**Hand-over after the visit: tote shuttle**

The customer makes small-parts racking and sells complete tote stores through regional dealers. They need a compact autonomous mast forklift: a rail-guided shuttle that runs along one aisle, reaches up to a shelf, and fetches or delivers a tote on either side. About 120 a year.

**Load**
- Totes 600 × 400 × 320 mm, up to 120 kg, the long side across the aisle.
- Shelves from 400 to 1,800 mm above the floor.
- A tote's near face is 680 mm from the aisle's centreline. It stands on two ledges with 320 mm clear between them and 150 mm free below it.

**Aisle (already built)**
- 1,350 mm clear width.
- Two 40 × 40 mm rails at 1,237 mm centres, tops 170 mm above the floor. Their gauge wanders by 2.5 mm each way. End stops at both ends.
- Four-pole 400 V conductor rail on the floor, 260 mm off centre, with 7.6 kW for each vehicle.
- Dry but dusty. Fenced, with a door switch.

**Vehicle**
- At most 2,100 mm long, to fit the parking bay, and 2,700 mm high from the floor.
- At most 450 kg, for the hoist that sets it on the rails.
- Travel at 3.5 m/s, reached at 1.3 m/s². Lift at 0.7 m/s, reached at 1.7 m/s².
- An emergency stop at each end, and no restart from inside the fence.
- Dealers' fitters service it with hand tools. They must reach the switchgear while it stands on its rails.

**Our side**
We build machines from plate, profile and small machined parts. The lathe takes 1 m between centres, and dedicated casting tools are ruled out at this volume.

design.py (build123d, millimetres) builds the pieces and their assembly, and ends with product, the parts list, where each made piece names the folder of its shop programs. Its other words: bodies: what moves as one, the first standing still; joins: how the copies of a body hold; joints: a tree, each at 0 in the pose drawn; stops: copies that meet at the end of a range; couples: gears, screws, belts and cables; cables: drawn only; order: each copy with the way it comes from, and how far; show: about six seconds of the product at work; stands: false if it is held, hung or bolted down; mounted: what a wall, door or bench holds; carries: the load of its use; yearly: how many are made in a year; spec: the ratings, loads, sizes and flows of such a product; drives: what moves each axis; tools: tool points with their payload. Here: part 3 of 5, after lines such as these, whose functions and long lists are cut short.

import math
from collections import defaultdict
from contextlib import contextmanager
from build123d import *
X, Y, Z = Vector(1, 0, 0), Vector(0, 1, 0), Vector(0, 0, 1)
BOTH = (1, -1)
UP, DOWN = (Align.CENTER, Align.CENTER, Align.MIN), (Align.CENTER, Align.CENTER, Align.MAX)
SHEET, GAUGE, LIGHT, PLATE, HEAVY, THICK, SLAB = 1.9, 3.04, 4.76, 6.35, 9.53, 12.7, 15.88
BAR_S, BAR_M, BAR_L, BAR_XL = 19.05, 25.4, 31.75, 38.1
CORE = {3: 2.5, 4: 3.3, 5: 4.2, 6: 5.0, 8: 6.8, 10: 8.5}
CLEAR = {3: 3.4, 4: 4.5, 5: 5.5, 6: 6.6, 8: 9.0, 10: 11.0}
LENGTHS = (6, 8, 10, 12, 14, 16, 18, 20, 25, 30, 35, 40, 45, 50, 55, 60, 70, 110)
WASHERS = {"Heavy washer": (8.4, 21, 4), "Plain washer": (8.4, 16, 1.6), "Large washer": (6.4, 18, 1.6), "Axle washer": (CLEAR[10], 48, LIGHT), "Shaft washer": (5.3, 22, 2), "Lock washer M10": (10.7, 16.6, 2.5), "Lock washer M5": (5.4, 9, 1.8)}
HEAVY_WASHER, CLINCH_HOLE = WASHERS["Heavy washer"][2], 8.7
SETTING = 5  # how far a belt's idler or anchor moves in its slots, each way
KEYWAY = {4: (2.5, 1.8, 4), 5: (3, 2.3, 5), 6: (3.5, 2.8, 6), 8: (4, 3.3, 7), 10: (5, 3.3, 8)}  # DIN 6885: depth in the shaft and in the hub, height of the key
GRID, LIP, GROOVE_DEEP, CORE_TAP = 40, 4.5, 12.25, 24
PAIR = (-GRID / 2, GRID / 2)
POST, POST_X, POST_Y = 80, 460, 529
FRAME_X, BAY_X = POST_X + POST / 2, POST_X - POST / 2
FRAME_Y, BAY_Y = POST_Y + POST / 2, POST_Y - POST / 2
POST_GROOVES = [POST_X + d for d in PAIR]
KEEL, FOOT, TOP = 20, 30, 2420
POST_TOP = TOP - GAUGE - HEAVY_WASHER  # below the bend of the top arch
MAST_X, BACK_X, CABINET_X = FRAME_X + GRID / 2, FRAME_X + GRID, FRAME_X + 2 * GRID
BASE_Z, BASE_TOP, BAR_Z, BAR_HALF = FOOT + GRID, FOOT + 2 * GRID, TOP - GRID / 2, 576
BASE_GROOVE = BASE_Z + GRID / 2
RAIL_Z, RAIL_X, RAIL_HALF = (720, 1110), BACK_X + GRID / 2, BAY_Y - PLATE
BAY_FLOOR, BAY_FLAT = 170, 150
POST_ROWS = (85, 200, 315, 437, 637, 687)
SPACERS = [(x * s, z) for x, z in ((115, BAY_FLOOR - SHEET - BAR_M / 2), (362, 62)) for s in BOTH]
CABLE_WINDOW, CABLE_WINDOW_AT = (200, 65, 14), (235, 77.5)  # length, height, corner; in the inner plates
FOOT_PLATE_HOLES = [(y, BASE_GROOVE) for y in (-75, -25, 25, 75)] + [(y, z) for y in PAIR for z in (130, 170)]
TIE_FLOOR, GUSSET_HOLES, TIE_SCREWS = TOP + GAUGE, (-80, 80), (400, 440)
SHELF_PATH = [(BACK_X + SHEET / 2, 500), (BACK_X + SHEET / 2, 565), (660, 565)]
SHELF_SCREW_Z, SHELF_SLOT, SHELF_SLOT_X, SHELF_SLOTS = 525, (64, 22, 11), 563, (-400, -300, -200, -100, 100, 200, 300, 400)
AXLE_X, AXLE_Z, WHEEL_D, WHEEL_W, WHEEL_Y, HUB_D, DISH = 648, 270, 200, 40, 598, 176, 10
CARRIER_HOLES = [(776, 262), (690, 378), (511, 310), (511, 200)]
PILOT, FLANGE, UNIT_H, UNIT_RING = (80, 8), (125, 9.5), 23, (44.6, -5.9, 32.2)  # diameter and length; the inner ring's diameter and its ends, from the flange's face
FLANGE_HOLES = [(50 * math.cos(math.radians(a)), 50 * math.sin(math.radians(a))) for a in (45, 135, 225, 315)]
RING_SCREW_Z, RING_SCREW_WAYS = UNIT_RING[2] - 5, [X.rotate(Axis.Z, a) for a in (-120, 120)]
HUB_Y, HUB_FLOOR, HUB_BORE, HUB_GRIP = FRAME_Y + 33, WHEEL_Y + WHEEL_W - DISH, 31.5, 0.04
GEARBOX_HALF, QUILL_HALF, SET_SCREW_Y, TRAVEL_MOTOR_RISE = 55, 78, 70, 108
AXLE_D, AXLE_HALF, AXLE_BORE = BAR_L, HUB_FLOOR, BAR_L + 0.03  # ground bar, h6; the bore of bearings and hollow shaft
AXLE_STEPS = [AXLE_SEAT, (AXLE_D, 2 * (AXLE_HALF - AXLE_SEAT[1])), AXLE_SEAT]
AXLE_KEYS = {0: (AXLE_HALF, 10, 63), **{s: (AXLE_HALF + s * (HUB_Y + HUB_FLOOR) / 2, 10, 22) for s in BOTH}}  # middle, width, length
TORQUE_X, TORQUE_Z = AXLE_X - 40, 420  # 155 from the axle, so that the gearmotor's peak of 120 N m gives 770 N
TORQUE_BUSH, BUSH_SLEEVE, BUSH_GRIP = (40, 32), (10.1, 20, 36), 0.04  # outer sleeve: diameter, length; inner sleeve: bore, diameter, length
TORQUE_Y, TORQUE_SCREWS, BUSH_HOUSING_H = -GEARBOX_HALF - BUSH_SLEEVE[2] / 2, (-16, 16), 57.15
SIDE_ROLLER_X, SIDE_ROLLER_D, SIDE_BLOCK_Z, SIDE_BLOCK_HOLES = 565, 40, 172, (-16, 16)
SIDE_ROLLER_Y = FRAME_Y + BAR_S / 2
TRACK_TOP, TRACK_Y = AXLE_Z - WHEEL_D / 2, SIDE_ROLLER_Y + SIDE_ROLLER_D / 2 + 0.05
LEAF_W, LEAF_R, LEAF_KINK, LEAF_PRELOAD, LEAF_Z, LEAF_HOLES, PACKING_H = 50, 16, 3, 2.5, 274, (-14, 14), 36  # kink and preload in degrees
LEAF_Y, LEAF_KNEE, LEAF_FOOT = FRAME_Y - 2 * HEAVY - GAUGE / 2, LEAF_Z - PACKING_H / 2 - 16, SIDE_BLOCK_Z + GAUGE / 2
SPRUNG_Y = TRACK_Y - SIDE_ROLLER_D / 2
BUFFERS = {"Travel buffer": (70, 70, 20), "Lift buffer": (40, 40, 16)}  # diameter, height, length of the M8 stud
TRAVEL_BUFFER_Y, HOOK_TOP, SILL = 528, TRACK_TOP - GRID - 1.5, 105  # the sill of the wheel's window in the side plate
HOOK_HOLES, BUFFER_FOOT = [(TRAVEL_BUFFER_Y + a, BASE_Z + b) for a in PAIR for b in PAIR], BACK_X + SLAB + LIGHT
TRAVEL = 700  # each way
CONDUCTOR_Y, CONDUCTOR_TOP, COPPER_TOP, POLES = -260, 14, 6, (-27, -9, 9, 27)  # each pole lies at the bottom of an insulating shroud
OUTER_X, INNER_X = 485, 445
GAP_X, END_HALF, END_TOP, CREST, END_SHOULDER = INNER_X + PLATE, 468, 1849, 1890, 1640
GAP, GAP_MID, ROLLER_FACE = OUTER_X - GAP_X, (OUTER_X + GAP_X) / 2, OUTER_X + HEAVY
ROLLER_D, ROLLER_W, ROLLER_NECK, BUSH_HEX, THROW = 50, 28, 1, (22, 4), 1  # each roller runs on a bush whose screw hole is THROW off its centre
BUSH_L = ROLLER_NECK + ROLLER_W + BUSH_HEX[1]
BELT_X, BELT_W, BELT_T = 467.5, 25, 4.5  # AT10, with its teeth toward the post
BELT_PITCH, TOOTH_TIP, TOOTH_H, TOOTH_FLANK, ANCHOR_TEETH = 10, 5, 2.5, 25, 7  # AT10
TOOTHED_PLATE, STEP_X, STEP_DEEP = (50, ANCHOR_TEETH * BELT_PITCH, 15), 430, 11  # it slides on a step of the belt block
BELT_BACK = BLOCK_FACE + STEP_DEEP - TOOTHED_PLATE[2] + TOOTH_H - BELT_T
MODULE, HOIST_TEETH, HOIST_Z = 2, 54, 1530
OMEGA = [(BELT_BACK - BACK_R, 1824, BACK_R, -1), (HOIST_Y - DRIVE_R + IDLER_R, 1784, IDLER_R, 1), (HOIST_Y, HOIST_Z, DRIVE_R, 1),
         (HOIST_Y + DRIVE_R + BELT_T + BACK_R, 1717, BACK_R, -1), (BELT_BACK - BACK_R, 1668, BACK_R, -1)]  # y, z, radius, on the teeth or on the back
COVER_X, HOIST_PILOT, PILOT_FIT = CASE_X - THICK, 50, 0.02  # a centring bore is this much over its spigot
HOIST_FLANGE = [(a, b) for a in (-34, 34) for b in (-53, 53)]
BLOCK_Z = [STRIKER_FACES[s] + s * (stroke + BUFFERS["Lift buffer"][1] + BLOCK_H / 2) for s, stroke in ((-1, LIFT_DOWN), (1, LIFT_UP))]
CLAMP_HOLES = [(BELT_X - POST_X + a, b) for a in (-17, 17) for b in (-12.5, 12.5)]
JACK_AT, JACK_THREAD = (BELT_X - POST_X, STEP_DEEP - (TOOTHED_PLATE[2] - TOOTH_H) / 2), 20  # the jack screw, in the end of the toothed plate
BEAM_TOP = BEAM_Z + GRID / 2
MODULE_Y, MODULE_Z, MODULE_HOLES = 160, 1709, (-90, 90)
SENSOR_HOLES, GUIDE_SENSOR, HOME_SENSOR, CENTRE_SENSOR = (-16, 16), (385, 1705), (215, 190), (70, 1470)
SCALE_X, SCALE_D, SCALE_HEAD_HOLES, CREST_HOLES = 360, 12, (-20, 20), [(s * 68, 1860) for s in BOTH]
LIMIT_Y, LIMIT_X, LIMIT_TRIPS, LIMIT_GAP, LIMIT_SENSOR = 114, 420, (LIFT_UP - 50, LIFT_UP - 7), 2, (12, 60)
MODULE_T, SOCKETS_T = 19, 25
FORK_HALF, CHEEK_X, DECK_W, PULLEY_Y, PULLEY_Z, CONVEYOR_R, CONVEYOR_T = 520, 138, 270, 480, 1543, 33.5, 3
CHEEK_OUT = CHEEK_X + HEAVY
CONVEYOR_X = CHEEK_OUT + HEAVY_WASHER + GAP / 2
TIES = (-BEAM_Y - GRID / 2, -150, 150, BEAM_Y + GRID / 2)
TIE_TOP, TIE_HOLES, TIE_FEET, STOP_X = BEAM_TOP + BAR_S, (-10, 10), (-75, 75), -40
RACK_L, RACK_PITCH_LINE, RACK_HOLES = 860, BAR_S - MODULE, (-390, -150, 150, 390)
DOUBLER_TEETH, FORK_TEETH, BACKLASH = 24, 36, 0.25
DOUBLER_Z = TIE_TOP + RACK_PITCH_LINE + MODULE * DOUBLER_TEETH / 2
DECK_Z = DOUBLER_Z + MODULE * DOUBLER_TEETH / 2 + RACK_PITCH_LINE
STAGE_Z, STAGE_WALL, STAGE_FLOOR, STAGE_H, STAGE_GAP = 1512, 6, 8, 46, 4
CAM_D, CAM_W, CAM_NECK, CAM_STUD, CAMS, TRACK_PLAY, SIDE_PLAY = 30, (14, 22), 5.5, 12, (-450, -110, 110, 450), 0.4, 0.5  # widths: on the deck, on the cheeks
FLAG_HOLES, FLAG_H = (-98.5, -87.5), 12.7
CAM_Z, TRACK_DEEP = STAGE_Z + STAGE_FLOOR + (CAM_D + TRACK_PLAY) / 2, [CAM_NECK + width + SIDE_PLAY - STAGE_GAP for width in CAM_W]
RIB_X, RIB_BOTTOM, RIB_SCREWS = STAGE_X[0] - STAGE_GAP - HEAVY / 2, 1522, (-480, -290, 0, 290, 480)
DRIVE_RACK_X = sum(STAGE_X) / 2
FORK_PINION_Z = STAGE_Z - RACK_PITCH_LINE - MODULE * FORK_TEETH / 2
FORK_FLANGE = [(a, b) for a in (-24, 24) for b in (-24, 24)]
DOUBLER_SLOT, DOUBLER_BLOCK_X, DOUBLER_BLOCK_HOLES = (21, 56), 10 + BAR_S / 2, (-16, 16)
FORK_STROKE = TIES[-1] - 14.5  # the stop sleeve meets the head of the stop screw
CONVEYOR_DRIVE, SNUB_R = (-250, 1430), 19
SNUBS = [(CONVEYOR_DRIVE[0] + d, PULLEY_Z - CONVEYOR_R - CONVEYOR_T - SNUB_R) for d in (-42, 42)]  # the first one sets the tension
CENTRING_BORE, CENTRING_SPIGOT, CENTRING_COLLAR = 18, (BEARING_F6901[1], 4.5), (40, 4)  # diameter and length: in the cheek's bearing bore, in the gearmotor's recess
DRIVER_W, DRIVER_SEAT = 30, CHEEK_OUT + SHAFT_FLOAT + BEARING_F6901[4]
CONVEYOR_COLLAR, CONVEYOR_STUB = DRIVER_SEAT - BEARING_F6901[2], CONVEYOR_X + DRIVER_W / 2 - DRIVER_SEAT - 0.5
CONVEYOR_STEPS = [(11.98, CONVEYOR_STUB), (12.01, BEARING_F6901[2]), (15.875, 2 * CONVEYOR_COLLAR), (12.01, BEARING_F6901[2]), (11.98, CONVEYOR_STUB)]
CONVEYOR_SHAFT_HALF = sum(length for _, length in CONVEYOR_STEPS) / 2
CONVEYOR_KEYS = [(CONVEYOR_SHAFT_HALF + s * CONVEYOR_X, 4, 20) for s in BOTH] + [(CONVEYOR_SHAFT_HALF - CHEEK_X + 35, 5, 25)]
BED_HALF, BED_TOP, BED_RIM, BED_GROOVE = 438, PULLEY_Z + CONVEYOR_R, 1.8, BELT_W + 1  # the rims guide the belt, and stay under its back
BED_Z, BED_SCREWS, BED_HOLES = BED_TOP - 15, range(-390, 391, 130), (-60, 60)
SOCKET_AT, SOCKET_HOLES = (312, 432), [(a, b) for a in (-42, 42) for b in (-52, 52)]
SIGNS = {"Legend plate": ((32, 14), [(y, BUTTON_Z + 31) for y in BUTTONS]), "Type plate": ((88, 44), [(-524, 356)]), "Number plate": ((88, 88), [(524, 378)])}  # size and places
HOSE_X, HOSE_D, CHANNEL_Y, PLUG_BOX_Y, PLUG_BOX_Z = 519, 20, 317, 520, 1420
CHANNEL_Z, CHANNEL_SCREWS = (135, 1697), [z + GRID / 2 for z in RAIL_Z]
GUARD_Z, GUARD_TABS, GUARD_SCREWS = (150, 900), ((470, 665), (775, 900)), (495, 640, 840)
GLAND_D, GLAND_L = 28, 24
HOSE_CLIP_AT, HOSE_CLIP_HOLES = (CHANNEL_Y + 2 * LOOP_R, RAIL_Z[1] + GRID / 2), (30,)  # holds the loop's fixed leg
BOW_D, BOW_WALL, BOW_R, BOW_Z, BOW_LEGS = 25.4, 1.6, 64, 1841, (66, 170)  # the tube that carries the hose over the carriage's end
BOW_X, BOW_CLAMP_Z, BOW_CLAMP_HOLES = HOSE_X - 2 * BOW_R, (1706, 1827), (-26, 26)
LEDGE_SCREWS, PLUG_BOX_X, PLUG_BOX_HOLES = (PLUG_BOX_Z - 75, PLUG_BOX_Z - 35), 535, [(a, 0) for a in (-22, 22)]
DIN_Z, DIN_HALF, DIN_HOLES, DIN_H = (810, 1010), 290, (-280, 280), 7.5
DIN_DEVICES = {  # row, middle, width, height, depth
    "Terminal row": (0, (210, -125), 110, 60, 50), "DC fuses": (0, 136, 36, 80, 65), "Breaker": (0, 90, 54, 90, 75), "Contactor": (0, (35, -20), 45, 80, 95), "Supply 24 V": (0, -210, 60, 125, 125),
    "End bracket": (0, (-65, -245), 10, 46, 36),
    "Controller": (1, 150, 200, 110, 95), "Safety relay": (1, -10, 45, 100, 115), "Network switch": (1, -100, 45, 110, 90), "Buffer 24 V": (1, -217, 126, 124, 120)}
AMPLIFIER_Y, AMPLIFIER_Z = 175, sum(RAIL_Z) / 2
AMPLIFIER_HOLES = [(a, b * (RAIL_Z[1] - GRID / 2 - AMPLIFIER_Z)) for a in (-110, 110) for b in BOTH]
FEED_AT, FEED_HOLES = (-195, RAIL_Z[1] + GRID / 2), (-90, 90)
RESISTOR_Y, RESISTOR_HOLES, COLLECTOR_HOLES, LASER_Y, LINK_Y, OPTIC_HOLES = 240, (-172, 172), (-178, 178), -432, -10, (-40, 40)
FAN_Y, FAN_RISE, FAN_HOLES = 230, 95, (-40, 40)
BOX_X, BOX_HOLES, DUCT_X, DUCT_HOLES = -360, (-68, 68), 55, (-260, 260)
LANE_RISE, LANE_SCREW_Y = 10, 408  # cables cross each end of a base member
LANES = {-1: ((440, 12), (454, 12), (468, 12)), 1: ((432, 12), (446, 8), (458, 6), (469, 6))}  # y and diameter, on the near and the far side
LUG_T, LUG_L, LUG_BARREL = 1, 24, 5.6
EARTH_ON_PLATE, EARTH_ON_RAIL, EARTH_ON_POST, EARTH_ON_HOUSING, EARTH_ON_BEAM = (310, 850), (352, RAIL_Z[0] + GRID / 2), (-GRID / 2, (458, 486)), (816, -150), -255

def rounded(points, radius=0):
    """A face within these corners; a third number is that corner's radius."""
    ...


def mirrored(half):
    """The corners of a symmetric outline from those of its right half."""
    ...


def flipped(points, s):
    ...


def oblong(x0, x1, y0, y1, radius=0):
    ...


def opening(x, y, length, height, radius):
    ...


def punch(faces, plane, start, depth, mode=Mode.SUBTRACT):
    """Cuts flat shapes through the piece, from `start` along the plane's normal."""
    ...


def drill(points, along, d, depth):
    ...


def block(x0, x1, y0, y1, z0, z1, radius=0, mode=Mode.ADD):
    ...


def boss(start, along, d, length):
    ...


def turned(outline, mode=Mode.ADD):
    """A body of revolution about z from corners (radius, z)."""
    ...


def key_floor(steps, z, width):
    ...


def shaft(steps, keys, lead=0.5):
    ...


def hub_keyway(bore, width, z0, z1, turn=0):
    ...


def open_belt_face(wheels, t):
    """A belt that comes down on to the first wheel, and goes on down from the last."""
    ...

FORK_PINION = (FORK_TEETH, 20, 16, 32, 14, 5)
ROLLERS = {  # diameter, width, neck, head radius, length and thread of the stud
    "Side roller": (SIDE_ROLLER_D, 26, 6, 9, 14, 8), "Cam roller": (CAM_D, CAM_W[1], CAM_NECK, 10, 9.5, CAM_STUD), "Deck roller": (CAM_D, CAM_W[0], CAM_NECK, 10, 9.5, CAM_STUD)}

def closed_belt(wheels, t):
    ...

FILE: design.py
# Each hoist belt is one open length from anchor to anchor. Since its bight travels with the carriage, it is drawn as two pieces:
# the whole hanging line on the frame, and the bight round idlers and drive pulley on the carriage
def make_hoist_loop():
    with BuildPart() as belt:
        extrude(open_belt_face(OMEGA, BELT_T), amount=BELT_W / 2, both=True)
        block(BELT_BACK - 0.1, BAY_Y, HOIST_Z, CREST, -BELT_W, BELT_W, mode=Mode.SUBTRACT)
    return belt.part


def make_conveyor_belt():
    return closed_belt([(-PULLEY_Y, PULLEY_Z, CONVEYOR_R, 1), (*SNUBS[0], SNUB_R, -1), (*CONVEYOR_DRIVE, CONVEYOR_R, 1), (*SNUBS[1], SNUB_R, -1), (PULLEY_Y, PULLEY_Z, CONVEYOR_R, 1)], CONVEYOR_T)


def anchor_teeth(root, middle, play=0.0):
    """The sections in (y, z) of the teeth by which a belt's end is held; they point along +y."""
    tip, foot = (TOOTH_TIP / 2 + play + h * math.tan(math.radians(TOOTH_FLANK)) for h in (0, TOOTH_H))
    rows = [middle + (k - (ANCHOR_TEETH - 1) / 2) * BELT_PITCH for k in range(ANCHOR_TEETH)]
    return [rounded([(root, z - foot), (root + TOOTH_H, z - tip), (root + TOOTH_H, z + tip), (root, z + foot)]) for z in rows]


def make_hoist_belt():
    # Its teeth are drawn only in the anchors
    root, half = BELT_T - TOOTH_H, TOOTHED_PLATE[1] / 2
    with BuildPart() as belt:
        block(-BELT_W / 2, BELT_W / 2, 0, root, BLOCK_Z[0] - half, BLOCK_Z[1] + half)
        block(-BELT_W / 2, BELT_W / 2, root, BELT_T, BLOCK_Z[0] + half + 1, BLOCK_Z[1] - half - 1)
        for z in BLOCK_Z:
            punch(anchor_teeth(root, z), Plane.YZ, -BELT_W / 2, BELT_W, Mode.ADD)
    return belt.part


def make_toothed_plate():
    """Slides on a belt block until it is clamped, and takes the belt's teeth between two side lands. Its jack screw is at +z."""
    width, high, t = TOOTHED_PLATE
    room = BELT_W + 0.2
    with BuildPart() as plate:
        block(-width / 2, width / 2, -t, 0, -high / 2, high / 2)
        punch(anchor_teeth(-t, 0, 0.03), Plane.YZ, -room / 2, room)
        punch([opening(a - JACK_AT[0], b, CLEAR[5], CLEAR[5] + 2 * SETTING, CLEAR[5] / 2) for a, b in CLAMP_HOLES], Plane.XZ, 0, t)
        drill([(0, JACK_AT[1] - STEP_DEEP, high / 2)], -Z, 6, JACK_THREAD)
    return plate.part


def make_buffer(name):
    d, high, stud = BUFFERS[name]
    with BuildPart() as buffer:
        turned([(0, -stud), (4, -stud), (4, 0), (d / 2, 0), (d / 2, high, 3), (0, high)])
    return buffer.part


def make_tyre():
    with BuildPart() as tyre:
        turned([(HUB_D / 2 + 0.02, 0), (WHEEL_D / 2, 0, 3), (WHEEL_D / 2, WHEEL_W, 3), (HUB_D / 2 + 0.02, WHEEL_W)])
    return tyre.part


def servo(x, z, side, y0, y1):
    """A servo motor along y, with the seam of its brake and its slimmer end cap."""
    seam, h = y0 + 0.58 * (y1 - y0), side / 2
    for a, b, less in ((y0, seam, 0), (seam, seam + 4, 3), (seam + 4, y1 - 35, 0), (y1 - 35, y1, 6)):
        punch([oblong(x - h + less, x + h - less, z - h + less, z + h - less, side / 7)], Plane.XZ, -b, b - a, Mode.ADD)


def make_travel_gearmotor():
    with BuildPart() as case:
        punch([oblong(-70, 70, -90, 180, 32)], Plane.XZ, -GEARBOX_HALF, 2 * GEARBOX_HALF, Mode.ADD)
        servo(0, TRAVEL_MOTOR_RISE, 116, GEARBOX_HALF, 455)
        block(20, 80, 330, 400, TRAVEL_MOTOR_RISE - 25, TRAVEL_MOTOR_RISE + 25, 5)
        punch([oblong(-75, -64, z, z + 5) for z in (55, 80, 105, 130)], Plane.XZ, -45, 90, Mode.ADD)
        drill([(0, -GEARBOX_HALF, 0)], Y, 50.1, 2 * GEARBOX_HALF)
        drill([(TORQUE_X - AXLE_X, -GEARBOX_HALF, TORQUE_Z - AXLE_Z)], Y, 10, 20)
        between_ribs = rounded([(16, -2), (45, -9.5), (45, 9.5), (16, 2)], 1.5)
        punch([Pos(0, TRAVEL_MOTOR_RISE) * Rot(0, 0, 30 * k) * between_ribs for k in range(12)], Plane.XZ, GEARBOX_HALF - 4, 4)
    return case.part


def make_travel_quill():
    with BuildPart() as quill:
        turned(mirrored_z([(AXLE_BORE / 2, QUILL_HALF), (28, QUILL_HALF), (28, GEARBOX_HALF + 7), (42, GEARBOX_HALF + 7), (42, GEARBOX_HALF + 0.5), (25, GEARBOX_HALF + 0.5)]))
        drill([(-28, 0, s * SET_SCREW_Y) for s in BOTH], X, 8, 15)
        hub_keyway(AXLE_BORE, AXLE_KEYS[0][1], -QUILL_HALF, QUILL_HALF)
    return quill.part


def mirrored_z(half):
    return list(half) + [(r, -z) for r, z in reversed(half)]


HOIST_AMPLIFIER = (60, 195)  # from and to, along its motor


def make_hoist_gearmotor():
    # One at each end of the carriage
    with BuildPart() as case:
        punch([oblong(-46, 46, -65, 65, 8)], Plane.YZ, -10, 10, Mode.ADD)
        block(-98, -10, -42, 42, -42, 42, 6)
        servo(-55, 0, 88, 42, 285)
        block(-95, -15, *HOIST_AMPLIFIER, -80, -41, 6)
        boss((0, 0, 0), X, HOIST_PILOT, 4)
        drill([(4, 0, 0)], -X, 35.1, 90)
        drill([(-15.9, 0, 0)], -X, 44, 20.2)
        drill([(0, a, b) for a, b in HOIST_FLANGE], -X, CLEAR[8], 10)
    return case.part


def quill(bore, outside, length, key):
    with BuildPart() as hollow:
        turned([(bore / 2, 0), (outside / 2, 0), (outside / 2, length), (bore / 2, length)])
        turned([(outside / 2, 20), (outside / 2 + 4, 20), (outside / 2 + 4, 40), (outside / 2, 40)])  # the gear between its bearings
        hub_keyway(round(bore), key, 0, length)
    return hollow.part


def make_hoist_quill():
    return quill(20, 35, 89.9, 6)


def handler_gearmotor(side, length, bore, depth, pilot):
    with BuildPart() as case:
        block(0, 66, -32, 32, -32, 32, 4)
        servo(36, 0, side, 32, length)
        if pilot:
            boss((0, 0, 0), -X, pilot, 3)
        else:
            drill([(0, 0, 0)], X, CENTRING_COLLAR[0] + PILOT_FIT, CENTRING_COLLAR[1])
            drill([(CENTRING_COLLAR[1] + 20.4, 0, 0)], X, bore + 9, 20.2)
        drill([(-3, 0, 0)], X, bore, depth + 3)
        drill([(0, a, b) for a, b in FORK_FLANGE], X, 5, 14)
    return case.part


def make_fork_gearmotor():
    # Outside the rear cheek
    return handler_gearmotor(60, 270, 22.1, 30, 40)


FORK_PINION_X = DRIVE_RACK_X - FORK_PINION[1] / 2
FORK_SEAT = FORK_PINION[1] + FORK_PINION[4]


def make_fork_output():
    with BuildPart() as output:
        shaft([(15.98, FORK_SEAT - 0.5), (22, CHEEK_OUT + 29.9 - FORK_PINION_X - FORK_SEAT)], [(17, 5, 25)])
        drill([(0, 0, 0)], Z, 5, 14)
    return output.part


def make_conveyor_gearmotor():
    # Inside the front cheek
    return handler_gearmotor(58, 215, 28.1, 66, 0)


def make_conveyor_quill():
    return quill(15.9, 28, 65 - CENTRING_COLLAR[1], 5)


def make_dowel_pin(d, length):
    with BuildPart() as pin:
        shaft([(d, length)], [], 0.8)
    return pin.part


def make_sign(name):
    with BuildPart() as sign:
        with BuildSketch():
            RectangleRounded(*SIGNS[name][0], 2)
        extrude(amount=1)
    return sign.part


def make_end_cap():
    with BuildPart() as cap:
        block(-GRID / 2, GRID / 2, -GRID / 2, GRID / 2, 0, 3, 4)
        boss((0, 0, 0), -Z, CORE[8] + 0.45, 10)
    return cap.part


def make_photo_sensor():
    with BuildPart() as sensor:
        block(-25, 25, -19, 19, 0, 16, 5)
        boss((8, -19, 8), -Y, 11, 2)
        drill([(d, 0, 0) for d in SENSOR_HOLES], Z, CLEAR[4], 16)
    return sensor.part


def make_stalk_sensor(head):
    """Screwed into a slot nut: a barrel sensor, or a rod that carries a sensor head."""
    with BuildPart() as sensor:
        turned([(0, -10.5), (4, -10.5), (4, 0), (10, 0), (10, 5), (5, 5), (5, 55), (0, 55)])
        if head:
            block(-8, 8, -12, 12, 42, 82, 3)
    return sensor.part


def make_limit_sensor():
    """It looks along -z from its face at z = 0."""
    with BuildPart() as sensor:
        shaft([LIMIT_SENSOR], [])
    return sensor.part


def make_input_module():
    with BuildPart() as module:
        block(-100, 100, -27, 27, 0, MODULE_T, 6)
        with Locations(*[(x, y, 0) for x in (-62, -31, 0, 31, 62) for y in (-12, 12)]):
            Cylinder(7, SOCKETS_T, align=UP)
        drill([(d, 0, 0) for d in MODULE_HOLES], Z, CLEAR[5], MODULE_T)
    return module.part


def make_scale_rod():
    top = TIE_FLOOR + SHEET + 2 - FOOT
    with BuildPart() as rod:
        turned([(0, -PLATE), (4, -PLATE), (4, 0), (SCALE_D / 2, 0), (SCALE_D / 2, top), (0, top)])
    return rod.part


def make_scale_head():
    with BuildPart() as head:
        block(-19, 19, -29, 29, -60, 0, 3)
        drill([(0, 0, 0)], -Z, SCALE_D + 2, 60)
        drill([(0, y, 0) for y in SCALE_HEAD_HOLES], -Z, 5, 12)
    return head.part


def lugged(holes, x0, x1, y0, y1, depth, radius=4):
    """A case on a lug strip 3 thick that is screwed to a groove along x."""
    block(holes[0] - 11, holes[1] + 11, -14, 14, 0, 3, 3)
    block(x0, x1, y0, y1, 0, depth, radius)
    drill([(d, 0, 0) for d in holes], Z, CLEAR[8], 3)


def make_braking_resistor():
    with BuildPart() as resistor:
        lugged(RESISTOR_HOLES, -155, 155, -15, 80, 120)
    return resistor.part


def make_distance_laser():
    """On a round base, by which it is aimed along the aisle."""
    with BuildPart() as head:
        lugged(OPTIC_HOLES, -26, 26, -42, 18, 70)
        boss((0, -8, 70), Z, 30, 6)
        boss((0, -42, 60), -Y, 116, 6)
    return head.part


def make_data_link():
    with BuildPart() as head:
        lugged(OPTIC_HOLES, -28, 28, -42, 18, 62)
        block(-62, 12, -42, -22, 62, 80, 4)
    return head.part


def make_terminal_box():
    # On the near carriage beam
    with BuildPart() as box:
        lugged(BOX_HOLES, -55, 55, -55, 18, 160, 8)
    return box.part


def make_cable_duct():
    with BuildPart() as duct:
        lugged(DUCT_HOLES, -245, 245, -19, 19, 34, 2)
        block(-245, 245, -17, 17, 3, 32, mode=Mode.SUBTRACT)
    return duct.part


def make_collector():
    """Four sprung arms with carbon shoes; its y stands upright."""
    low = CONDUCTOR_TOP - BASE_GROOVE
    with BuildPart() as collector:
        lugged(COLLECTOR_HOLES, -165, 165, -48, 18, 62)
        block(-70, 70, 18, 55, 0, 62, 4)
        for x in (-115, 0, 115):  # the housing's three covers
            block(x - 50, x + 50, -48, 10, 62, 68, 4)
        for pole in POLES:
            punch([rounded([(-48, 10), (-48, 56), (low + 12, 50), (low + 12, 64), (low + 3, 60), (low + 3, 4), (low + 12, 0), (low + 12, 30)])], Plane.YZ, pole - 5, 10, Mode.ADD)
            block(pole - 2.5, pole + 2.5, COPPER_TOP - BASE_GROOVE, low + 3, 8, 56)
    return collector.part


def make_amplifier():
    half = RAIL_Z[1] - GRID - 5 - AMPLIFIER_Z
    with BuildPart() as amplifier:
        block(-142, 142, -half, half, 42, 205, 4)
        extrude([Plane.XY.offset(4) * oblong(x - 2, x + 2, -half, half) for x in range(-140, 141, 20)], amount=38, dir=Z)
        for x, y in AMPLIFIER_HOLES:
            s = math.copysign(1, y)
            block(x - 14, x + 14, s * (half - 3), y + s * 12, 0, 3)
            block(x - 14, x + 14, s * (half - 3), s * half, 0, 42)
        drill([(x, y, 0) for x, y in AMPLIFIER_HOLES], Z, CLEAR[8], 3)
    return amplifier.part


def make_supply_module():
    with BuildPart() as module:
        block(FEED_HOLES[0] - 14, FEED_HOLES[1] + 14, -14, 40, 0, 3, 3)
        block(-135, 135, 26, 235, 0, 180, 25)
        drill([(d, 0, 0) for d in FEED_HOLES], Z, CLEAR[8], 3)
    return module.part


def make_fan():
    # Behind the louvre, on a bracket of its own
    with BuildPart() as fan:
        block(-60, 60, -14, FAN_RISE - 55, 0, 3, 3)
        block(-60, 60, FAN_RISE - 60, FAN_RISE + 60, 0, 38, 6)
        drill([(0, FAN_RISE, 0)], Z, 114, 38)
        boss((0, FAN_RISE, 0), Z, 52, 34)
        for k in range(7):
            with Locations(Pos(0, FAN_RISE, 18) * Rot(0, 0, 360 * k / 7) * Pos(41.5, 0, 0) * Rot(35, 0, 0)):
                Box(33, 30, 1.5)
        drill([(d, 0, 0) for d in FAN_HOLES], Z, CLEAR[8], 3)
    return fan.part


def make_din_rail():
    with BuildPart() as rail:
        punch([rounded(mirrored([(13.5, 0), (13.5, DIN_H - 1), (17.5, DIN_H - 1), (17.5, DIN_H), (12.5, DIN_H), (12.5, 1)]))], Plane.YZ, -DIN_HALF, 2 * DIN_HALF, Mode.ADD)
        drill([(d, 0, 0) for d in DIN_HOLES], Z, CLEAR[4], 1)
    return rail.part


def make_din_device(name):
    """Clips to a 35 mm rail, EN 60715."""
    width, height, depth = DIN_DEVICES[name][2:]
    side = [(18.5, 4), (height / 2, 4), (height / 2, 0.7 * depth), (22, 0.7 * depth), (22, depth)]
    claw = [(17.5, DIN_H), (17.5, DIN_H - 1), (16.9, DIN_H - 1)]
    with BuildPart() as device:
        punch([rounded(mirrored(claw + side))], Plane.YZ, -width / 2, width, Mode.ADD)
    return device.part


def make_plug_box():
    with BuildPart() as box:
        block(-31, 31, -38, 38, 0, 140, 8)
        for s in BOTH:  # hood and base draw in toward their ends
            punch([rounded(flipped([(31, z), (25, z), (31, z + rise)], s)) for z, rise in ((0, 20), (140, -20))], Plane.XZ, -38, 76)
        block(-22, 22, -24, 24, 140, 168, 8)
        boss((0, 0, 0), -Z, GLAND_D, GLAND_L)
        for s in BOTH:  # the locking levers
            punch([oblong(k * 4, k * 23, z, z + 16, 2) for k in BOTH for z in (50, 74)], Plane.XZ, s * 40 - 2, 4, Mode.ADD)
        drill([(a, b, 0) for a, b in PLUG_BOX_HOLES], Z, 5, 12)
    return box.part


def holder_on_foot(bore, stand, holes, screw):
    """A hinged clamp, shut; what it holds runs along y."""
    half = bore / 2 + 5
    with BuildPart() as holder:
        block(min(holes[0] - 10, -half), holes[-1] + 10, -10, 10, 0, PLATE, 3)
        punch([rounded(mirrored([(half, PLATE), (half, stand + half, half - 1)]))], Plane.XZ, -10, 20, Mode.ADD)
        drill([(0, -10, stand)], Y, bore, 20)
        drill([(d, 0, 0) for d in holes], Z, CLEAR[screw], PLATE)
    return holder.part


def make_bow_clamp():
    return holder_on_foot(BOW_D, INNER_X - BOW_X, BOW_CLAMP_HOLES, 5)


def make_hose_clip():
    return holder_on_foot(HOSE_D, BACK_X - HOSE_X, HOSE_CLIP_HOLES, 8)


def make_bow_bush():
    with BuildPart() as bush:
        grip = BOW_D / 2 - BOW_WALL + 0.2
        turned([(HOSE_D / 2, -10), (grip, -10), (grip, 0), (BOW_D / 2, 0), (BOW_D / 2, 3, 1), (HOSE_D / 2, 3, 1)])
    return bush.part


def make_cable_clamp(side):
    """Hinged and shut; the cables run along y."""
    lanes = LANES[side]
    with BuildPart() as clamp:
        block(LANE_SCREW_Y - 11, lanes[0][0], -10, 10, 0, PLATE, 3)
        block(lanes[0][0] - 10, lanes[-1][0] + 9, -10, 10, 0, 2 * LANE_RISE, 3)
        for x, d in lanes:
            drill([(x, -10, LANE_RISE)], Y, d, 20)
        drill([(LANE_SCREW_Y, 0, 0)], Z, CLEAR[8], PLATE)
    return clamp.part


def make_grommet(size, t):
    """Lines an opening in a sheet that lies from z = 0 to t."""
    length, height, radius = size
    with BuildPart() as grommet:
        for z, depth, more, mode in ((-2, 2, 3, Mode.ADD), (0, t, 0, Mode.ADD), (t, 2, 3, Mode.ADD), (-2, t + 4, -2, Mode.SUBTRACT)):
            punch([opening(0, 0, length + 2 * more, height + 2 * more, radius + more)], Plane.XY, z, depth, mode)
    return grommet.part


def make_earth_lug():
    with BuildPart() as lug:
        boss((0, 0, 0), Z, 15, LUG_T)
        block(0, 14, -2.4, 2.4, 0, LUG_T)
        boss((11, 0, LUG_BARREL / 2), X, LUG_BARREL, LUG_L - 11)
        drill([(0, 0, 0)], Z, 8.4, LUG_T)
    return lug.part


BUTTON_SHAPES = {"Stop button": [(15, 0), (15, 11), (11, 11), (11, 20), (20, 20, 2), (20, 39, 9), (0, 39)], "Push button": [(15, 0), (15, 11, 2), (12, 11), (12, 13, 1), (0, 13)], "Blanking plug": [(14.5, 0), (14.5, 3, 2), (0, 3)]}


def make_button(kind):
    with BuildPart() as button:
        turned([(0, -13), (11, -13), (11, 0)] + BUTTON_SHAPES[kind])
    return button.part


def make_contact_block():
    with BuildPart() as contacts:
        turned([(0, 0), (14.5, 0), (14.5, -14), (0, -14)])
        block(-15, 15, -20, 20, -45, -14, 2)
        drill([(0, 0, 0)], -Z, 22, 13)
    return contacts.part


def make_service_socket():
    with BuildPart() as outlet:
        block(-50, 50, -60, 60, 0, 6, 4)
        punch([rounded([(-48, 6), (48, 6), (48, 16), (-42, 50), (-48, 50)], 0)], Plane.YZ, -35, 70, Mode.ADD)
        block(-9, 9, -66, -44, 42, 50, 3)
        boss((0, 0, 0), -Z, 58, 35)
        drill([(a, b, 0) for a, b in SOCKET_HOLES], Z, CLEAR[4], 6)
    return outlet.part


TRACK_HALF = AXLE_X + TRAVEL + 45


def make_aisle_rail():
    stop, inner = BUFFER_FOOT + BUFFERS["Travel buffer"][1] + TRAVEL, TRAVEL_BUFFER_Y - TRACK_Y - 36
    with BuildPart() as rail:
        punch([oblong(0, GRID, TRACK_TOP - GRID, TRACK_TOP, 2) - oblong(3, GRID - 3, TRACK_TOP - GRID + 3, TRACK_TOP - 3)], Plane.YZ, -TRACK_HALF, 2 * TRACK_HALF, Mode.ADD)
        for s in BOTH:
            block(s * stop, s * TRACK_HALF, inner, GRID, 0, 8)
            punch([rounded(flipped([(stop, 8), (stop, 128), (stop + 12, 128), (stop + 12, 110), (TRACK_HALF, 8)], s))], Plane.XZ, -inner - 72, 72, Mode.ADD)  # meets a travel buffer
        for k in range(-3, 4):  # feet, outside of the hooks' way
            x = k * (stop + 15) / 3
            block(x - 15, x + 15, GRID, GRID + 20, 0, TRACK_TOP - 5)
            block(x - 30, x + 30, GRID, GRID + 50, 0, 5, 4)
    return rail.part


def make_conductor_rail():
    # Lies along the aisle
    with BuildPart() as rail:
        block(-TRACK_HALF - 40, TRACK_HALF + 40, POLES[0] - 7, POLES[-1] + 7, 0, 4)
        for pole in POLES:
            block(-TRACK_HALF - 40, TRACK_HALF + 40, pole - 7, pole + 7, 4, CONDUCTOR_TOP)
            block(-TRACK_HALF - 40, TRACK_HALF + 40, pole - 3.5, pole + 3.5, COPPER_TOP, CONDUCTOR_TOP, mode=Mode.SUBTRACT)
    return rail.part


# Laying out: every copy gets its place, its body and its step in the order of assembly
PLACES, BODIES = defaultdict(list), defaultdict(list, aisle=[])
ORDER, JOINS, JOINTS, COUPLES, STOPS, DRIVES = [], [], [], [], [], []
SCREWS, KEYS, grooves, benches = {}, {}, {}, [ORDER]


def at(origin, z=Z, x=None):
    z = Vector(z).normalized()
    return Location(Plane(origin, x_dir=x or (X if abs(z.X) < 0.5 else Y), z_dir=z))


def lengthwise(y, e=1, x=0, z=0):
    """For a plate drawn in (x, z)."""
    return at((x, y, z), -e * Y, e * X)


def crosswise(x, e=1, y=0, z=0):
    """For a plate drawn in (y, z)."""
    return at((x, y, z), e * X, e * Y)


def end_of(e):
    """Points of the rear end, or the same points of the front end."""
    return lambda x, y, z: Vector(e * x, e * y, z)


def named(e):
    return "rear" if e > 0 else "front"


def hand(s):
    return "right" if s > 0 else "left"


def listed(v):
    return [round(c, 4) + 0.0 for c in Vector(v)]


def copy_of(piece, place, body="chassis"):
    PLACES[piece].append(place)
    BODIES[body].append(name := f"{piece}-{len(PLACES[piece])}")
    return name


def step(names, way, travel=120):
    benches[-1].append({"put": list(names), "from": listed(way), "travel": travel})


def put(piece, place, way, body="chassis", travel=120):
    """One copy; it shares the step before if that brought the same piece the same way."""
    name, last = copy_of(piece, place, body), (benches[-1] or [{}])[-1]
    if last.get("from") == listed(way) and last.get("travel") == travel and last["put"][0].rpartition("-")[0] == piece:
        last["put"].append(name)
    else:
        step([name], way, travel)
    return name


@contextmanager
def bench(title, way, travel=120):
    """What is put within is built aside, and then comes from this way."""
    benches.append(steps := [])
    yield
    benches.pop()
    benches[-1].append({"group": title, "steps": steps})
    step(["@" + title], way, travel)


def by_way_of(*moves):
    """What was put last leaves its place by these moves, not in one line."""
    benches[-1][-1] = {"put": benches[-1][-1]["put"], "path": [listed(move) for move in moves]}


def profile(piece, place, length, way, body="chassis", travel=120):
    """A grooved profile, into which its slot nuts are slid before it is fitted."""
    with bench(f"{piece.lower()} {len(PLACES[piece]) + 1} with its nuts", way, travel):
        name = put(piece, place, Z, body)
        step([], Plane(place).z_dir, length + 30)
        grooves[name] = (benches[-1][-1]["put"], Plane(place).z_dir, body)
    return name


def screws(points, out, d, length, body="chassis", kind="Button"):
    # Screws without a lock nut or a lock washer go in with thread locker
    SCREWS[piece := f"{kind} screw M{d}x{length}"] = (kind, d, length)
    return [put(piece, at(p, out), out, body, length + 2) for p in points]


def washers(piece, points, out, body="chassis"):
    """Lays a washer on each point, and gives the points on top of them."""
    for p in points:
        put(piece, at(p, out), out, body, 16)
    return [Vector(p) + out * WASHERS[piece][2] for p in points]


def sunk_screws(points, out, d, length, body="chassis"):
    """Countersunk screws, just under these points of a face."""
    return screws([Vector(p) - out * 0.05 for p in points], out, d, length, body, "Countersunk")


def lock_nuts(points, out, d, body="chassis"):
    for p in points:
        put(f"Lock nut M{d}", at(p, out), out, body, 16)


def shaft_end(point, out, body):
    screws(washers("Lock washer M5", washers("Shaft washer", [point], out, body), out, body), out, 5, 12, body)


def slot_nuts(host, points, out):
    nuts, along, body = grooves[host]
    nuts += [copy_of("Slot nut", at(Vector(p) - out * LIP, out, along), body) for p in points]


def slot_screws(host, points, out, grip, kind="Button"):
    """M8 screws through `grip` of other pieces into slot nuts behind these points of a profile's face."""
    slot_nuts(host, points, out)
    screws([Vector(p) + out * grip for p in points], out, 8, max(n for n in LENGTHS if n <= grip + GROOVE_DEEP - 0.5), grooves[host][2], kind)


def key(place, steps, z, width, length, body):
    KEYS[piece := f"Key {width}x{KEYWAY[width][2]}x{length}"] = (width, length)
    put(piece, place * Pos(key_floor(steps, z, width), 0, z), Plane(place).x_dir, body, 12)


def bearing(size, place, way, fixed, turning, travel=60):
    rings = [copy_of(f"Bearing {size} outer ring", place, fixed), copy_of(f"Bearing {size} inner ring", place, turning)]
    step(rings, way, travel)
    return rings


def hinge(name, on, point, axis):
    JOINTS.append({"name": name, "type": "hinge", "on": on, "moves": name, "at": listed(point), "axis": listed(axis)})
    return name


def slide(name, on, moves, point, axis, low, high):
    JOINTS.append({"name": name, "type": "slide", "on": on, "moves": moves, "at": listed(point), "axis": listed(axis), "range": [low, high]})


def roller(kind, point, out, body):
    """A sealed roller whose stud is screwed in at this point."""
    joint = hinge(f"{kind.lower()} {len(PLACES[kind]) + 1}", body, point, out)
    step([copy_of(kind + " stud", at(point, out), body), copy_of(kind, at(point, out), joint)], out, ROLLERS[kind][4] + 2)


def guide_roller(point, out, throw, length):
    """A roller on its eccentric bush, whose screw lies toward `throw` from its axis."""
    joint, place = hinge(f"guide roller {len(PLACES['Guide roller']) + 1}", "carriage", point, out), at(point, out, throw)
    step([copy_of("Guide roller bush", place, "carriage"), copy_of("Guide roller", place, joint)], out, 12)
    sunk_screws([point + throw * THROW + out * BUSH_L], out, 8, length, "carriage")


def buffer(piece, point, out):
    return put(piece, at(point, out), out, travel=25)


def sensor(point, out, along, body="chassis"):
    place = at(point, out, along)
    put("Photo sensor", place, out, body, 20)
    screws([(place * Pos(d, 0, 16)).position for d in SENSOR_HOLES], out, 4, 20, body)


def earth_lug(point, out, along, host=None):
    """A lug on a screw of its own: in a profile's groove, or else through a sheet and under a lock nut. Gives the end of its barrel."""
    point = Vector(point)
    put("Earth lug", at(point, out, along), out, grooves[host][2] if host else "chassis", 10)
    if host:
        slot_screws(host, [point], out, LUG_T)
    else:
        screws([point - out * SHEET], -out, 8, 14)
        lock_nuts([point + out * LUG_T], out, 8)
    return point + out * LUG_BARREL / 2 + along * LUG_L


def lugged_on(piece, host, point, out, along, holes):
    name = put(piece, at(point, out, along), out, grooves[host][2], 30)
    slot_screws(host, [Vector(point) + along * d for d in holes], out, 3)
    return name


posts, masts, bases, rails, bars, tyres, travel_buffers, strikers, drive_pulleys, earths = ({} for _ in range(10))
conveyor_idlers = defaultdict(list)

def build_chassis():
    for s in BOTH:
        put("Side plate", lengthwise(s * (FRAME_Y + PLATE / 2)), s * Y)
        for e in BOTH:
            if e not in bases:
                bases[e] = profile("Base member", at((e * MAST_X, 0, BASE_Z), Y, Z), 2 * FRAME_Y, -Y)
            screws([(e * MAST_X, s * (FRAME_Y + PLATE), BASE_Z + d) for d in PAIR], s * Y, 8, 25)
        for e in BOTH:
            posts[e, s] = profile("Corner post", at((e * POST_X, s * POST_Y, FOOT), Z, e * X), POST_TOP, -s * Y)
            slot_screws(posts[e, s], [(e * x, s * FRAME_Y, z) for x in POST_GROOVES for z in POST_ROWS], s * Y, PLATE)
        for x, z in SPACERS:
            put("Chassis spacer", lengthwise(s * POST_Y, 1, x, z), -s * Y)
        screws([(x, s * (FRAME_Y + PLATE), z) for x, z in SPACERS], s * Y, 8, 20)
        put("Bay liner", at((0, s * POST_Y, 0)), Z)
        screws([(x, s * POST_Y, BAY_FLOOR) for x, _ in SPACERS[:2]], Z, 6, 12)
        with bench(f"{hand(s)} inner plate", -s * Y):
            plate = put("Inner plate", lengthwise(s * (BAY_Y - GAUGE / 2)), Z)
            for e in BOTH:
                JOINS.append([put("Edge guard", at((e * CABLE_WINDOW_AT[0], s * BAY_Y, CABLE_WINDOW_AT[1]), -s * Y), -s * Y, travel=15), plate, "snap"])
        screws([(x, s * (BAY_Y - GAUGE), z) for x, z in SPACERS], -s * Y, 8, 16)
        for e in BOTH:
            slot_screws(posts[e, s], [(e * x, s * BAY_Y, POST_ROWS[0]) for x in POST_GROOVES], -s * Y, GAUGE)


def build_end_frame(e):
    p, out = end_of(e), e * X
    masts[e] = profile("Guide post", at(p(MAST_X, 0, BASE_TOP), Z, Y), TOP, Z)
    put("Foot plate", crosswise(e * (FRAME_X - LIGHT / 2), e), -out)
    slot_screws(bases[e], [p(FRAME_X, y, z) for y, z in FOOT_PLATE_HOLES[:4]], -out, LIGHT)
    slot_screws(masts[e], [p(FRAME_X, y, z) for y, z in FOOT_PLATE_HOLES[4:]], -out, LIGHT)
    for z in RAIL_Z:
        for s in BOTH:
            put("Rail link", lengthwise(s * (BAY_Y - PLATE / 2), e, 0, z), -s * Y)
            slot_screws(posts[e, s], [(e * POST_GROOVES[1], s * BAY_Y, z + d) for d in PAIR], -s * Y, PLATE)
        rails[e, z] = profile("Cross rail", at(p(RAIL_X, 0, z), e * Y, Z), 2 * RAIL_HALF, out)
        for s in BOTH:
            screws([(e * RAIL_X, s * BAY_Y, z + d) for d in PAIR], s * Y, 8, 25)
        washers("Heavy washer", [p(CABINET_X, -d, z + d) for d in PAIR], out)
        slot_screws(masts[e], [p(BACK_X, -d, z + d) for d in PAIR], out, GRID + HEAVY_WASHER)
    with bench(f"{named(e)} cable shelf", out):
        shelf = put("Cable shelf", at((0, 0, 0), Z, out), Z)
        for y in SHELF_SLOTS[1:-1]:
            JOINS.append([put("Grommet", at(p(SHELF_SLOT_X, y, SHELF_PATH[1][1] - SHEET / 2), Z, Y), Z, travel=15), shelf, "snap"])
    slot_screws(masts[e], [p(BACK_X, y, SHELF_SCREW_Z) for y in PAIR], out, SHEET)
    earths["post", e] = [earth_lug(p(BACK_X, EARTH_ON_POST[0], z), out, -e * Y, masts[e]) for z in EARTH_ON_POST[1]]


def fit_hose_channel():
    put("Hose channel", at((0, 0, 0), -Y, -X), X, travel=40)
    for z, rail_z in zip(CHANNEL_SCREWS, RAIL_Z):
        slot_screws(rails[-1, rail_z], [(-BACK_X, -CHANNEL_Y, z)], X, SHEET)
    screws([(SHEET - BACK_X, -CHANNEL_Y - 2 * GRID, SHELF_SCREW_Z)], X, 8, 16)
    lock_nuts([(-SHEET - BACK_X, -CHANNEL_Y - 2 * GRID, SHELF_SCREW_Z)], -X, 8)
    put("Hose clip", crosswise(-BACK_X, 1, -HOSE_CLIP_AT[0], HOSE_CLIP_AT[1]), X, travel=20)
    slot_screws(rails[-1, RAIL_Z[1]], [(-BACK_X, d - HOSE_CLIP_AT[0], HOSE_CLIP_AT[1]) for d in HOSE_CLIP_HOLES], X, PLATE)
    put("Hose guard", at((0, 0, 0), -Y, -X), Y, travel=30)
    slot_screws(posts[-1, -1], [(-POST_GROOVES[1], -BAY_Y, z) for z in GUARD_SCREWS], Y, SHEET)


def fit_wheel_carrier(e, s):
    side, out, q = s * Y, e * X, lambda x, y, z: Vector(e * x, s * y, z)
    sprung = s > 0
    with bench(f"{named(e)} {hand(s)} wheel carrier", -side, 60):
        put("Wheel carrier", lengthwise(s * (FRAME_Y - HEAVY / 2), e), Z)
        if sprung:
            put("Leaf packing", lengthwise(FRAME_Y - 1.5 * HEAVY, e, e * SIDE_ROLLER_X, LEAF_Z), -side, travel=20)
            put("Roller leaf", at((e * SIDE_ROLLER_X, 0, 0), Z, side), -side, travel=50)
            screws(washers("Heavy washer", [q(SIDE_ROLLER_X + d, LEAF_Y - GAUGE / 2, LEAF_Z) for d in LEAF_HOLES], -side), -side, 8, 25)
    screws([q(x, FRAME_Y + PLATE, z) for x, z in CARRIER_HOLES], side, 8, 16)
    if sprung:
        roller("Side roller", q(SIDE_ROLLER_X, SPRUNG_Y, SIDE_BLOCK_Z), -Z, "chassis")
        lock_nuts([q(SIDE_ROLLER_X, SPRUNG_Y, SIDE_BLOCK_Z + GAUGE)], Z, 8)
    else:
        put("Roller block", at(q(SIDE_ROLLER_X, SIDE_ROLLER_Y, SIDE_BLOCK_Z)), side, travel=30)
        screws([q(SIDE_ROLLER_X + d, FRAME_Y + BAR_S, SIDE_BLOCK_Z + 30) for d in SIDE_BLOCK_HOLES], side, 6, 30)
        roller("Side roller", q(SIDE_ROLLER_X, SIDE_ROLLER_Y, SIDE_BLOCK_Z), -Z, "chassis")
    put("Rail hook", at((e * (BACK_X + SLAB / 2), 0, 0), s * X, side), -side, travel=80)
    slot_screws(bases[e], [q(BACK_X, y, z) for y, z in HOOK_HOLES], out, SLAB)


def build_running_gear(e):
    p, out = end_of(e), e * X
    axle = hinge(f"{named(e)} axle", "chassis", p(AXLE_X, 0, AXLE_Z), Y)
    for s in BOTH:
        fit_wheel_carrier(e, s)
    with bench(f"{named(e)} torque arm", out):
        housing = put("Bush housing", at(p(TORQUE_X, TORQUE_Y - BAR_L / 2, TORQUE_Z), -e * Y, out), Z)
        JOINS.append([put("Torque bush", at(p(TORQUE_X, TORQUE_Y, TORQUE_Z), -e * Y), -e * Y, travel=40), housing, "press"])
        put("Torque arm", crosswise(e * (BACK_X + HEAVY / 2), e, 0, TORQUE_Z), -out, travel=20)
        sunk_screws([p(BACK_X, TORQUE_Y, TORQUE_Z + d) for d in TORQUE_SCREWS], -out, 8, 25)
    slot_screws(masts[e], [p(BACK_X, y, TORQUE_Z) for y in PAIR], out, HEAVY)
    motor = [copy_of("Travel gearmotor", at(p(AXLE_X, 0, AXLE_Z), Z, out)), copy_of("Travel quill", at(p(AXLE_X, 0, AXLE_Z), Y, Z), axle)]
    step(motor, out, 180)
    screws(washers("Lock washer M10", [p(TORQUE_X, -GEARBOX_HALF - BUSH_SLEEVE[2], TORQUE_Z)], -e * Y), -e * Y, 10, 55)
    if e > 0:  # both gearmotors drive the axis, 2 x 6.4 N m x 8 on wheels of 200, and only the rear one is named
        DRIVES.append({"joint": "travel", "by": motor, "rated": 980, "peak": 2400, "speed": 4000, "brake": True})
    place = at(p(AXLE_X, 0, AXLE_Z) - Y * AXLE_HALF, Y, Z)
    with bench(axle, Y, 2 * AXLE_HALF):
        spindle = put("Axle", place, Z, axle)
        key(place, AXLE_STEPS, *AXLE_KEYS[0], axle)
    for s in BOTH:
        put("Set screw", at((e * AXLE_X, s * SET_SCREW_Y, AXLE_Z - AXLE_D / 2 - 12), -Z), -Z, axle, 20)
    for s in BOTH:
        side, q = s * Y, lambda x, y, z: Vector(e * x, s * y, z)
        on_axle = lambda y: at(q(AXLE_X, y, AXLE_Z), side, Z)
        step([copy_of("Flange bearing", on_axle(FRAME_Y)), copy_of("Flange bearing ring", on_axle(FRAME_Y), axle)], side, 90)
        screws([q(AXLE_X + a, FRAME_Y + FLANGE[1], AXLE_Z + b) for a, b in FLANGE_HOLES], side, 10, 20)
        for way in RING_SCREW_WAYS:
            seat = on_axle(FRAME_Y + RING_SCREW_Z) * at(way * (AXLE_D / 2 + 6), way)
            put("Bearing set screw", seat, Plane(seat).z_dir, axle, 10)
        key(place, AXLE_STEPS, *AXLE_KEYS[s], axle)
        with bench(f"{named(e)} {hand(s)} wheel", side, 70):
            hub = put("Wheel hub", on_axle(WHEEL_Y), Z, axle)
            tyres[e, s] = put("Tyre", on_axle(WHEEL_Y), side, axle, 50)
        screws(washers("Lock washer M10", washers("Axle washer", [q(AXLE_X, HUB_FLOOR, AXLE_Z)], side, axle), side, axle), side, 10, 25, axle)
        JOINS.append([hub, spindle, "press"])  # its end screw draws the wheel on, until the washer seats on the axle
        JOINS.append([tyres[e, s], hub, "glue"])  # the wheel maker casts the tread on the hub, over a bonding coat


def fit_cable_clamps(e):
    for piece, s in (("Near cable clamp", -1), ("Far cable clamp", 1)):
        put(piece, at((e * MAST_X, 0, BASE_TOP), Z, s * Y), Z, travel=30)
        slot_screws(bases[e], [(e * MAST_X, s * LANE_SCREW_Y, BASE_TOP)], Z, PLATE)


def build_telescope(beams):
    slide("fork", "carriage", "middle stage", (0, 0, CAM_Z), Y, -FORK_STROKE, FORK_STROKE)
    slide("deck", "middle stage", "deck", (0, 0, CAM_Z), Y, -FORK_STROKE, FORK_STROKE)
    for y in TIES:
        put("Fork tie", crosswise(0, 1, y, BEAM_TOP + BAR_S / 2), Z, "carriage")
    posts_met = {}
    for s, y in ((-1, TIES[0]), (1, TIES[-1])):
        slot_screws(beams[s], [(x, y, BEAM_TOP) for x in TIE_FEET], Z, BAR_S)
        put("Stop sleeve", at((STOP_X, y, TIE_TOP)), Z, "carriage", 20)
        posts_met[s], = screws([(STOP_X, y, TIE_TOP + 12)], Z, 8, 25, "carriage", "Cap")
    fixed_rack = put("Rack", at((0, 0, TIE_TOP + RACK_PITCH_LINE), Z, Y), Z, "carriage")
    screws([(0, y, BEAM_TOP) for y in TIES[1:3]], -Z, 5, 25, "carriage")
    doubler = hinge("doubling pinion", "middle stage", (0, 0, DOUBLER_Z), X)
    with bench("middle stage", Z):
        put("Middle stage", lengthwise(0, 1, 0, STAGE_Z), Z, "middle stage")
        drive_rack = put("Rack", at((DRIVE_RACK_X, 0, STAGE_Z - RACK_PITCH_LINE), -Z, Y), -Z, "middle stage")
        screws([(DRIVE_RACK_X, y, STAGE_Z + STAGE_WALL) for y in RACK_HOLES], Z, 5, 12, "middle stage", "Cap")
        sleeve = put("Stop sleeve", at((STOP_X, 0, STAGE_Z), -Z), -Z, "middle stage", 20)
        screws([(STOP_X, 0, STAGE_Z - 12)], -Z, 8, 20, "middle stage", "Cap")
        put("Fork flag", at((0, CENTRE_SENSOR[0], STAGE_Z)), -Z, "middle stage", 20)
        screws([(x, CENTRE_SENSOR[0], STAGE_Z - FLAG_H) for x in FLAG_HOLES], -Z, 5, 20, "middle stage")
        with bench("doubling pinion", Z):
            wheel = put("Doubling pinion", at((-BAR_S / 2, 0, DOUBLER_Z), X, Z), Z, doubler)
            JOINS.append([put("Dowel pin", at((-30, 0, DOUBLER_Z), X), X, doubler, 60), wheel, "press"])
            for s in BOTH:
                put("Pinion block", lengthwise(0, 1, s * DOUBLER_BLOCK_X, STAGE_Z + STAGE_FLOOR), s * X, "middle stage", 30)
        screws([(s * DOUBLER_BLOCK_X, y, STAGE_Z + STAGE_FLOOR + BAR_S) for s in BOTH for y in DOUBLER_BLOCK_HOLES], Z, 5, 25, "middle stage")
    STOPS.extend({"joint": "fork", "at": s * FORK_STROKE, "between": [sleeve, posts_met[s]]} for s in BOTH)
    for s in BOTH:
        with bench(f"{hand(s)} deck rib", Z):
            put("Deck rib", crosswise(s * RIB_X), Z, "deck")
            for y in CAMS:
                roller("Deck roller", (s * (RIB_X + HEAVY / 2), y, CAM_Z), s * X, "deck")
        by_way_of(-s * TRACK_DEEP[0] * X, 60 * Z)
    with bench("deck", Z):
        put("Fork deck", at((0, 0, DECK_Z + LIGHT / 2)), Z, "deck")
        deck_rack = put("Rack", at((0, 0, DECK_Z - RACK_PITCH_LINE), -Z, Y), -Z, "deck")
        sunk_screws([(0, y, DECK_Z + LIGHT) for y in RACK_HOLES], Z, 5, 12, "deck")
    sunk_screws([(s * RIB_X, y, DECK_Z + LIGHT) for s in BOTH for y in RIB_SCREWS], Z, 5, 12, "deck")
    per_degree = lambda teeth: math.pi * MODULE * teeth / 360
    COUPLES.append({"follows": doubler, "drive": "fork", "ratio": -1 / per_degree(DOUBLER_TEETH), "between": [wheel, fixed_rack]})
    COUPLES.append({"follows": "deck", "drive": doubler, "ratio": -per_degree(DOUBLER_TEETH), "between": [deck_rack, wheel]})
    for e in BOTH:
        with bench(f"{named(e)} cheek", e * X, 90):
            put("Fork cheek", crosswise(e * (CHEEK_X + HEAVY / 2)), Z, "carriage")
            for y in CAMS:
                roller("Cam roller", (e * CHEEK_X, y, CAM_Z), -e * X, "carriage")
            for k, (piece, y, z) in enumerate([("End pulley", s * PULLEY_Y, PULLEY_Z) for s in BOTH] + [("Snub roller", *c) for c in SNUBS]):
                joint = hinge(f"{named(e)} conveyor idler {k + 1}", "carriage", (e * CONVEYOR_X, y, z), X)
                seat, = washers("Heavy washer", [(e * CHEEK_OUT, y, z)], e * X, "carriage")
                put("Idler sleeve", at(seat, e * X), e * X, "carriage", 20)
                conveyor_idlers[e].append((joint, put(piece, at((e * CONVEYOR_X, y, z), e * X), e * X, joint, 45), piece == "Snub roller"))
                head = washers("Heavy washer", [seat + e * X * GAP], e * X, "carriage")
                if (y, z) == SNUBS[0]:
                    screws(head, e * X, 8, 65, "carriage", "Cap")
                    lock_nuts(washers("Heavy washer", [(e * CHEEK_X, y, z)], -e * X, "carriage"), -e * X, 8, "carriage")
                else:
                    screws(head, e * X, 8, 50, "carriage")
            if e < 0:
                put("Centring ring", at((-CHEEK_X, *CONVEYOR_DRIVE), -X), X, "carriage", 10)
                motor = [copy_of("Conveyor gearmotor", at((-CHEEK_X, *CONVEYOR_DRIVE)), "carriage"), copy_of("Conveyor quill", at((CENTRING_COLLAR[1] + 0.5 - CHEEK_X, *CONVEYOR_DRIVE), X, Z), "conveyor")]
                step(motor, X, 20)
                screws([(-CHEEK_OUT, CONVEYOR_DRIVE[0] + a, CONVEYOR_DRIVE[1] + b) for a, b in FORK_FLANGE], -X, 5, 20, "carriage")
                sensor((-CHEEK_X, *CENTRE_SENSOR), X, Z, "carriage")
                DRIVES.append({"joint": "conveyor", "by": motor, "rated": 19.8, "peak": 30, "speed": 1650})  # 1.1 N m x 20, less the gearing's loss: 565 N at the deck's 1 m/s
        screws([(e * CHEEK_OUT, y + d, BEAM_TOP + BAR_S / 2) for y in TIES for d in TIE_HOLES], e * X, 6, 20, "carriage")
        if e > 0:
            drive = hinge("fork pinion", "carriage", (DRIVE_RACK_X, 0, FORK_PINION_Z), X)
            on_shaft = lambda x: at((x, 0, FORK_PINION_Z), X, Z)
            motor = [copy_of("Fork gearmotor", at((CHEEK_OUT, 0, FORK_PINION_Z)), "carriage"), copy_of("Fork output shaft", on_shaft(FORK_PINION_X + 0.5), drive)]
            with bench("fork gearmotor", X, 70):
                step(motor, X)
                key(on_shaft(FORK_PINION_X + 0.5), [(16, FORK_SEAT)], 17, 5, 25, drive)
            screws([(CHEEK_X, a, FORK_PINION_Z + b) for a, b in FORK_FLANGE], -X, 5, 20, "carriage")
            pinion = put("Fork pinion", on_shaft(FORK_PINION_X), -X, drive, 40)
            shaft_end((FORK_PINION_X, 0, FORK_PINION_Z), -X, drive)
            COUPLES.append({"follows": drive, "drive": "fork", "ratio": -1 / per_degree(FORK_TEETH), "between": [pinion, drive_rack]})
            DRIVES.append({"joint": "fork", "by": motor, "rated": 635, "peak": 1500, "speed": 500, "brake": True})  # 1.27 N m x 20 on a pinion of 72; the deck goes twice as far and as fast


def build_conveyor():
    hinge("conveyor", "carriage", (0, *CONVEYOR_DRIVE), X)
    place = at((-CONVEYOR_SHAFT_HALF, *CONVEYOR_DRIVE), X, Z)
    with bench("conveyor shaft", X, 400):
        spindle = put("Conveyor shaft", place, Z, "conveyor")
        key(place, CONVEYOR_STEPS, *CONVEYOR_KEYS[2], "conveyor")
    for e, seat in zip(BOTH, CONVEYOR_KEYS):
        out = e * X
        on_shaft = lambda x: at((e * x, *CONVEYOR_DRIVE), out, Z)
        _, inner = bearing("F6901", on_shaft(CONVEYOR_COLLAR), out, "carriage", "conveyor")
        JOINS.append([inner, spindle, "press"])
        key(place, CONVEYOR_STEPS, *seat, "conveyor")
        driver = put("Conveyor pulley", on_shaft(CONVEYOR_X), out, "conveyor", 50)
        shaft_end((e * (CONVEYOR_X + DRIVER_W / 2), *CONVEYOR_DRIVE), out, "conveyor")
        with bench(f"{named(e)} slider bed", out, 40):
            put("Bed rail", lengthwise(0, e), Z, "carriage")
            put("Slider bed", lengthwise(0, e, e * CONVEYOR_X, BED_TOP - PLATE / 2), Z, "carriage", 20)
            sunk_screws([(e * CONVEYOR_X, y, BED_TOP) for y in BED_HOLES], Z, 5, 16, "carriage")
        screws(washers("Large washer", [(e * (CHEEK_OUT + BAR_XL), y, BED_Z) for y in BED_SCREWS], out, "carriage"), out, 6, 50, "carriage")
        belt = copy_of("Conveyor belt", crosswise(e * CONVEYOR_X), "carriage")
        for joint, wheel, crossed in conveyor_idlers[e]:
            COUPLES.append({"follows": joint, "drive": "conveyor", "between": [wheel, driver], "belt": belt, "crossed": crossed})
        benches[-1].append({"put": [belt], "in_place": "wound"})  # an endless belt, slipped on from the side while its snub roller is slack
